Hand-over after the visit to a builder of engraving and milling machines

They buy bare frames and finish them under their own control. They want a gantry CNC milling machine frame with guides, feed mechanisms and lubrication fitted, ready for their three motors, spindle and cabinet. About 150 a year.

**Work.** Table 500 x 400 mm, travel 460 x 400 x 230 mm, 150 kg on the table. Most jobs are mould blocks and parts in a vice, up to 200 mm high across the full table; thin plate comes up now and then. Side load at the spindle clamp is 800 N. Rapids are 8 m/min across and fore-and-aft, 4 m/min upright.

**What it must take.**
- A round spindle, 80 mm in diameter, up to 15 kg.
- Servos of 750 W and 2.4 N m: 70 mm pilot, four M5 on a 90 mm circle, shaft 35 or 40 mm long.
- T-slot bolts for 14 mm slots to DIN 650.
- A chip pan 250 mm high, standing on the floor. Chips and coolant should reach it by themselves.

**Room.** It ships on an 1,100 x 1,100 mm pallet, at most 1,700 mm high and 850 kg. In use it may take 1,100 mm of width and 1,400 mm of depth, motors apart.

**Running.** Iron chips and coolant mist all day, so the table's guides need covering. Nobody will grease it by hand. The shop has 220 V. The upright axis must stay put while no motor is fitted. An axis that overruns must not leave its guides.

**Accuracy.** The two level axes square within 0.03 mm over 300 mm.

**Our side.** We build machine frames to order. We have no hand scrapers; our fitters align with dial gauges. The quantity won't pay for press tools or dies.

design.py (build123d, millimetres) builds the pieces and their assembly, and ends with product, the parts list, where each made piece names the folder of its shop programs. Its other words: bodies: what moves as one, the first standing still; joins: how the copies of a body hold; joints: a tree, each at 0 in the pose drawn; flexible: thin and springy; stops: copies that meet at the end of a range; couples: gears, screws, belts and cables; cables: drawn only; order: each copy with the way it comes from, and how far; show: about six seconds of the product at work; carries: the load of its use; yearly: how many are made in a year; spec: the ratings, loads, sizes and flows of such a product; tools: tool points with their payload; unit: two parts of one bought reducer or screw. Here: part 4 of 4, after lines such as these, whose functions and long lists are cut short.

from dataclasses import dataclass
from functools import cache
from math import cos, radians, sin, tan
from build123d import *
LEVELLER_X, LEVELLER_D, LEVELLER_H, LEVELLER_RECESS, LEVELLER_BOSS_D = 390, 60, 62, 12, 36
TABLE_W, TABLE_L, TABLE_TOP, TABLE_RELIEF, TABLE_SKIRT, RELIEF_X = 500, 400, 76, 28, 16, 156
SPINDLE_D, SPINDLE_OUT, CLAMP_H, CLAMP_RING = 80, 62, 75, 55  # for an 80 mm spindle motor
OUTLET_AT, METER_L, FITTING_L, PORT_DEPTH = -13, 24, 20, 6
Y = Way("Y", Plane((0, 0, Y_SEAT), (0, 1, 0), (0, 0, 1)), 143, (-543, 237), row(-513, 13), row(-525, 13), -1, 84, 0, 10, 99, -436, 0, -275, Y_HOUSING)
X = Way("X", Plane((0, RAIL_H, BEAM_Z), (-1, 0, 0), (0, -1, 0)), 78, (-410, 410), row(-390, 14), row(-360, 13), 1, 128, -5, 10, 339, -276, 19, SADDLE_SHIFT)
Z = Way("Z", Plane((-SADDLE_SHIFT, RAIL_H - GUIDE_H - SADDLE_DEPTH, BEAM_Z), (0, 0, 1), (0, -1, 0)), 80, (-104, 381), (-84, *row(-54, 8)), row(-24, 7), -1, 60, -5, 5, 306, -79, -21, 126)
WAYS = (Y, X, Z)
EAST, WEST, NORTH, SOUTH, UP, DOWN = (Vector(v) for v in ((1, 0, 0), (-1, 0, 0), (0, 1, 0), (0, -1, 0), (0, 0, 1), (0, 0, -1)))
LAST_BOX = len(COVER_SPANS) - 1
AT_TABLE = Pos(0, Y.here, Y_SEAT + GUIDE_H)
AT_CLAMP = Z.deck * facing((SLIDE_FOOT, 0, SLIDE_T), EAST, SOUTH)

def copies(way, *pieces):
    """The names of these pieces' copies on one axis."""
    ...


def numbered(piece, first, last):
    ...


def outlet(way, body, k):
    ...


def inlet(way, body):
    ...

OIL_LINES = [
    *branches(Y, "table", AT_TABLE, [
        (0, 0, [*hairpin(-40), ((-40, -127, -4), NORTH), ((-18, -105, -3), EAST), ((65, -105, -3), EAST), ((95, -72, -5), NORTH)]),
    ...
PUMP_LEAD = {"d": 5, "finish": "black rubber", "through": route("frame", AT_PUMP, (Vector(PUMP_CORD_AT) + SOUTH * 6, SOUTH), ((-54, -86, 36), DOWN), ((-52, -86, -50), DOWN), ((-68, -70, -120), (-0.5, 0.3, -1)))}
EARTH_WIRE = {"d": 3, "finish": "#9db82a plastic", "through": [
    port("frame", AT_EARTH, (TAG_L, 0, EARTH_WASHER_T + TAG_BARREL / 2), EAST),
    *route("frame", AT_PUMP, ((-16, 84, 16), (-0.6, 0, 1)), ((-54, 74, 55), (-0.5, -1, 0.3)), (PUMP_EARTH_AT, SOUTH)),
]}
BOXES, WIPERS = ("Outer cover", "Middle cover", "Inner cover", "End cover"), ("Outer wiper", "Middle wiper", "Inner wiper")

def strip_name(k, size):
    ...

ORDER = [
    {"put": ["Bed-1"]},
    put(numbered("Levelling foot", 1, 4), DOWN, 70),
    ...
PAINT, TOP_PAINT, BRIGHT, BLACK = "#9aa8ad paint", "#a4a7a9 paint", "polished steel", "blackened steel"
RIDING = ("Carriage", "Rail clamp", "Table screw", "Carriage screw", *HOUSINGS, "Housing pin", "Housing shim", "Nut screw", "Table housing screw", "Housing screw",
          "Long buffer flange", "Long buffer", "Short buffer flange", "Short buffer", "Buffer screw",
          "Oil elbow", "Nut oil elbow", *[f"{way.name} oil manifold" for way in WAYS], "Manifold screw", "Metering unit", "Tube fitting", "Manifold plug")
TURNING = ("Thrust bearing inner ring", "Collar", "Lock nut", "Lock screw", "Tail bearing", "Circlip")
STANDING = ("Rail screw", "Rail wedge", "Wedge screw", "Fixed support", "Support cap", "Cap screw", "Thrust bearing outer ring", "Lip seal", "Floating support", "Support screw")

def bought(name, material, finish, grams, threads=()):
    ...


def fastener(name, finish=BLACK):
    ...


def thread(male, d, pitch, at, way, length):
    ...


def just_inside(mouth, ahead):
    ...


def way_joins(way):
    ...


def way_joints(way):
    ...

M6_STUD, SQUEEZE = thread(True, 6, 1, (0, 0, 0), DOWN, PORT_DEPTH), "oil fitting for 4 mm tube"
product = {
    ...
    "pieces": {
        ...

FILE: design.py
        "Metering unit": bought(f"metering {SQUEEZE}, M8 x 1", "brass C360", "brass", 14, [thread(True, 8, 1, (0, 0, 0), DOWN, PORT_DEPTH)]),
        "Tube fitting": bought(f"straight {SQUEEZE}, M8 x 1", "brass C360", "brass", 11, [thread(True, 8, 1, (0, 0, 0), DOWN, PORT_DEPTH - 2)]),
        "Manifold plug": bought("socket plug DIN 906, M8 x 1", "brass C360", "brass", 2, [thread(True, 8, 1, (0, 0, 0), DOWN, PORT_DEPTH - 1)]),
        "Oil elbow": bought(f"push-in banjo {SQUEEZE}, M6 x 0.75", "brass C360", "brass", 10, [thread(True, 6, 0.75, (0, 0, 0), DOWN, PORT_DEPTH)]),
        "Nut oil elbow": bought(f"push-in banjo {SQUEEZE}, M6", "brass C360", "brass", 10, [M6_STUD]),
        "Tube clip": bought("P-clip for 4 mm tube, M4", "galvanised steel DX51D", "zinc steel", 2),
        "Tube bush": bought("barbed grommet for 4 mm tube in a 6.6 hole", "rubber NBR", "black rubber", 1),
        "Earth washer": bought("serrated washer DIN 6798 A 6.4", "spring steel", "zinc steel", 0.35),
        "Earth tag": bought("ring terminal DIN 46234 6-2.5", "copper", "zinc steel", 1),
        # The feet are drawn back into the soles for shipping; each lifts its corner by up to 15 and is locked by its nut
        "Levelling foot": bought(f"swivel levelling foot M16 x 50 with hexagon end, base {LEVELLER_D}, 20 kN", "steel C45", "zinc steel", 250,
                                 [thread(True, 16, 2, (0, 0, LEVELLER_H), DOWN, 50)]),
        "Levelling nut": fastener("ISO4035 M16", "zinc steel"),
        "Diamond pin": bought("diamond locating pin 10 x 30, hardened and ground, shank p6, head e7", "bearing steel 100Cr6", "steel", 15),
        "Small diamond pin": bought("diamond locating pin 6 x 20, hardened and ground, shank p6, head e7", "bearing steel 100Cr6", "steel", 4),
        "Bolt washer": bought("hardened washer ISO 10673 S, 12 x 20 x 2", "steel C45", BLACK, 3),
        # Black cap screws are of class 12.9. Screws into metal, but for the earth and pinch screws, are set with thread locker
        "Rail screw": fastener("ISO4762 M5x20"),
        "Wedge screw": fastener("ISO4762 M5x16"),
        "Carriage screw": fastener("ISO4762 M5x20"),
        "Table screw": fastener("ISO4762 M5x50"),
        "Nut screw": fastener("ISO4762 M6x20"),
        "Buffer screw": fastener("ISO4762 M4x8"),
        "Clip screw": fastener("ISO4762 M4x8"),
        "Earth screw": fastener("ISO4762 M6x12", "zinc steel"),
        "Housing screw": fastener("ISO4762 M6x30"),
        "Table housing screw": fastener("ISO4762 M6x50"),
        "Support screw": fastener("ISO4762 M6x45"),
        "Cap screw": fastener("ISO4762 M3x10"),
        "Manifold screw": fastener("ISO4762 M5x16"),
        "Foot bolt": fastener("ISO4762 M12x55"),
        "Head bolt": fastener("ISO4762 M12x45"),
        "Beam bolt": fastener("ISO4762 M12x60"),
        "Housing pin": fastener("ISO2338 4x12", "steel"),
        "Foot dowel": fastener("ISO2338 10x30", "steel"),
        "Head dowel": fastener("ISO2338 10x30", "steel"),
        "Bracket screw": fastener("ISO4762 M8x25"),
        "Bracket dowel": fastener("ISO2338 6x20", "steel"),
        "Plate screw": fastener("ISO4762 M8x25"),
        "Plate dowel": fastener("ISO2338 6x20", "steel"),
        "Clamp screw": fastener("ISO4762 M8x25"),
        "Pinch screw": fastener("ISO4762 M6x35"),
        "Pump screw": fastener("ISO4762 M6x16"),
        "Slider screw": fastener("ISO7380 M4x10", "stainless steel"),
    },
    "bodies": {
        "frame": ["Bed-1"],
        "table": ["Table-1", "Tube clip-2", "Clip screw-2", *copies(Y, "Y ball nut", *RIDING)],
        "saddle": ["Saddle-1", "Tube clip-4", "Clip screw-4", *numbered("Tube bush", 4, 5), "Z motor plate-1", *numbered("Plate screw", 4, 7), "Plate dowel-2", "Small diamond pin-3",
                   *copies(X, "X ball nut", *RIDING), *copies(Z, "Z rail", *STANDING)],
        "slide": ["Slide-1", *numbered("Tube clip", 5, 6), *numbered("Clip screw", 5, 6), "Spindle clamp-1", *numbered("Clamp screw", 1, 4), *numbered("Pinch screw", 1, 2), *copies(Z, "Z ball nut", *RIDING)],
        **{f"{way.name} screw": copies(way, f"{way.name} ball screw", *TURNING) for way in WAYS},
    },
    "joins": [
        *[join for way in WAYS for join in way_joins(way)],
        *[[f"Tube bush-{k + 1}", wall, "press"] for k, wall in enumerate(("Left column-1", "Left column-1", "Beam-1", "Saddle-1", "Saddle-1"))],
        # Dowels are m6 in H7, a light drive fit; what keeps them is the bolted joint round them
        *[[name, "Bed-1", "press"] for name in numbered("Foot dowel", 1, 2) + numbered("Diamond pin", 1, 2) + ["Bracket dowel-1", "Small diamond pin-1"]],
        ["Head dowel-1", "Left column-1", "press"],
        *[[name, "Beam-1", "press"] for name in ("Plate dowel-1", "Small diamond pin-2")],
        *[[name, "Saddle-1", "press"] for name in ("Plate dowel-2", "Small diamond pin-3")],
        *[[f"Cover flange-{k}", f"Outer cover-{k}", "weld"] for k in (1, 2)],  # in short stitches, so that it stays flat
        *[[strip_name(k, size), f"{BOXES[size]}-{k}", "weld"] for k in (1, 2) for size in range(LAST_BOX)],  # at spots along it
        *[[f"{name}-{k}", f"{box}-{k}", "glue"] for k in (1, 2) for name, box in zip(WIPERS, BOXES)],
        # Covers, guides and end plates lie loose for shipping. The buyer bolts the guides to the ribs' ends, the end plates to the guides,
        # and each cover between table and end plate, where it opens from 199 to 611 of its 615
        *[[f"{piece}-{k}", "Bed-1", "rests"] for piece in (*BOXES, "Cover guide", "Rear cover guide", "Cover end plate") for k in (1, 2)],
        ["Cover screw set-1", "Bed-1", "rests"],
    ],
    "joints": [joint for way in WAYS for joint in way_joints(way)],
    "stops": [
        {"joint": way.name, "at": at, "between": [buffer, copies(way, support)[0]]}
        for way in WAYS
        for at, buffer, support in zip(way.travel[::-1], copies(way, "Long buffer", "Short buffer"), ("Support cap", "Floating support"))
    ],
    # A right-hand screw turns backward as its nut comes toward the motor seat.
    "couples": [{"follows": f"{way.name} screw", "drive": way.name, "ratio": -360 / way.lead, "between": [f"{way.name} ball screw-1", f"{way.name} ball nut-1"], "unit": True} for way in WAYS],
    "tools": [
        {"on": "Spindle clamp-1", "at": list((AT_CLAMP * Pos(0, -SPINDLE_OUT, 0)).position), "payload_kg": 15},
        {"on": "Table-1", "at": list((AT_TABLE * Pos(0, 0, TABLE_TOP)).position), "payload_kg": 150},
    ],
    "carries": [{"on": ["Table-1"], "newtons": 1500}],
    # Supply: 220 V AC, 0.12 A, by the pump's own three-core lead, which the buyer wires into the cabinet, through its fuse to timer and motor.
    # The earth wire bonds the frame to the pump's earth, on a screw of its own and a spot that is left bare.
    # The frame has no other electric part: axis motors, Z brake, encoders, switches and stop circuit come with that cabinet.
    # The oil lines are tubes, and a rolling loop is drawn by points that stay with one body or the other
    "cables": [*OIL_LINES, PUMP_LEAD, EARTH_WIRE],
    "order": ORDER,
    "show": [
        {"move": {"X": 180, "Y": 0, "Z": 100}, "seconds": 1},
        {"move": {"Z": -120}, "seconds": 1},
        {"move": {"X": -200}, "seconds": 1.2},
        {"move": {"Y": 250}, "seconds": 1},
        {"move": {"X": 180}, "seconds": 1.2},
        {"move": {"Y": -125}, "seconds": 1.2},
        {"move": {"X": 0, "Y": 0, "Z": 0}, "seconds": 1},
    ],
    "spec": {
        "grams": 740000,
        "size": [950, 916, 1486],
        "volts": 220,
        "watts": 25,
        "flows": [{"of": "oil", "bar": 4, "in": just_inside(inlet(way, ""), 1), "out": just_inside(outlet(way, "", -1), -1), "bore": 1.5} for way in WAYS],
        # The motor is the buyer's: a 750 W servo of 2.4 N m, coupled to the screw's end.
        "work": [{"drive": f"{way.name} screw", "by": "motor", "out": way.name, "travel": way.travel[1] - way.travel[0], "newtons": 800, "rated": 2400} for way in WAYS],
        "loads": [{"on": "Spindle clamp-1", "newtons": 800, "way": [1, 0, 0]}],
    },
}
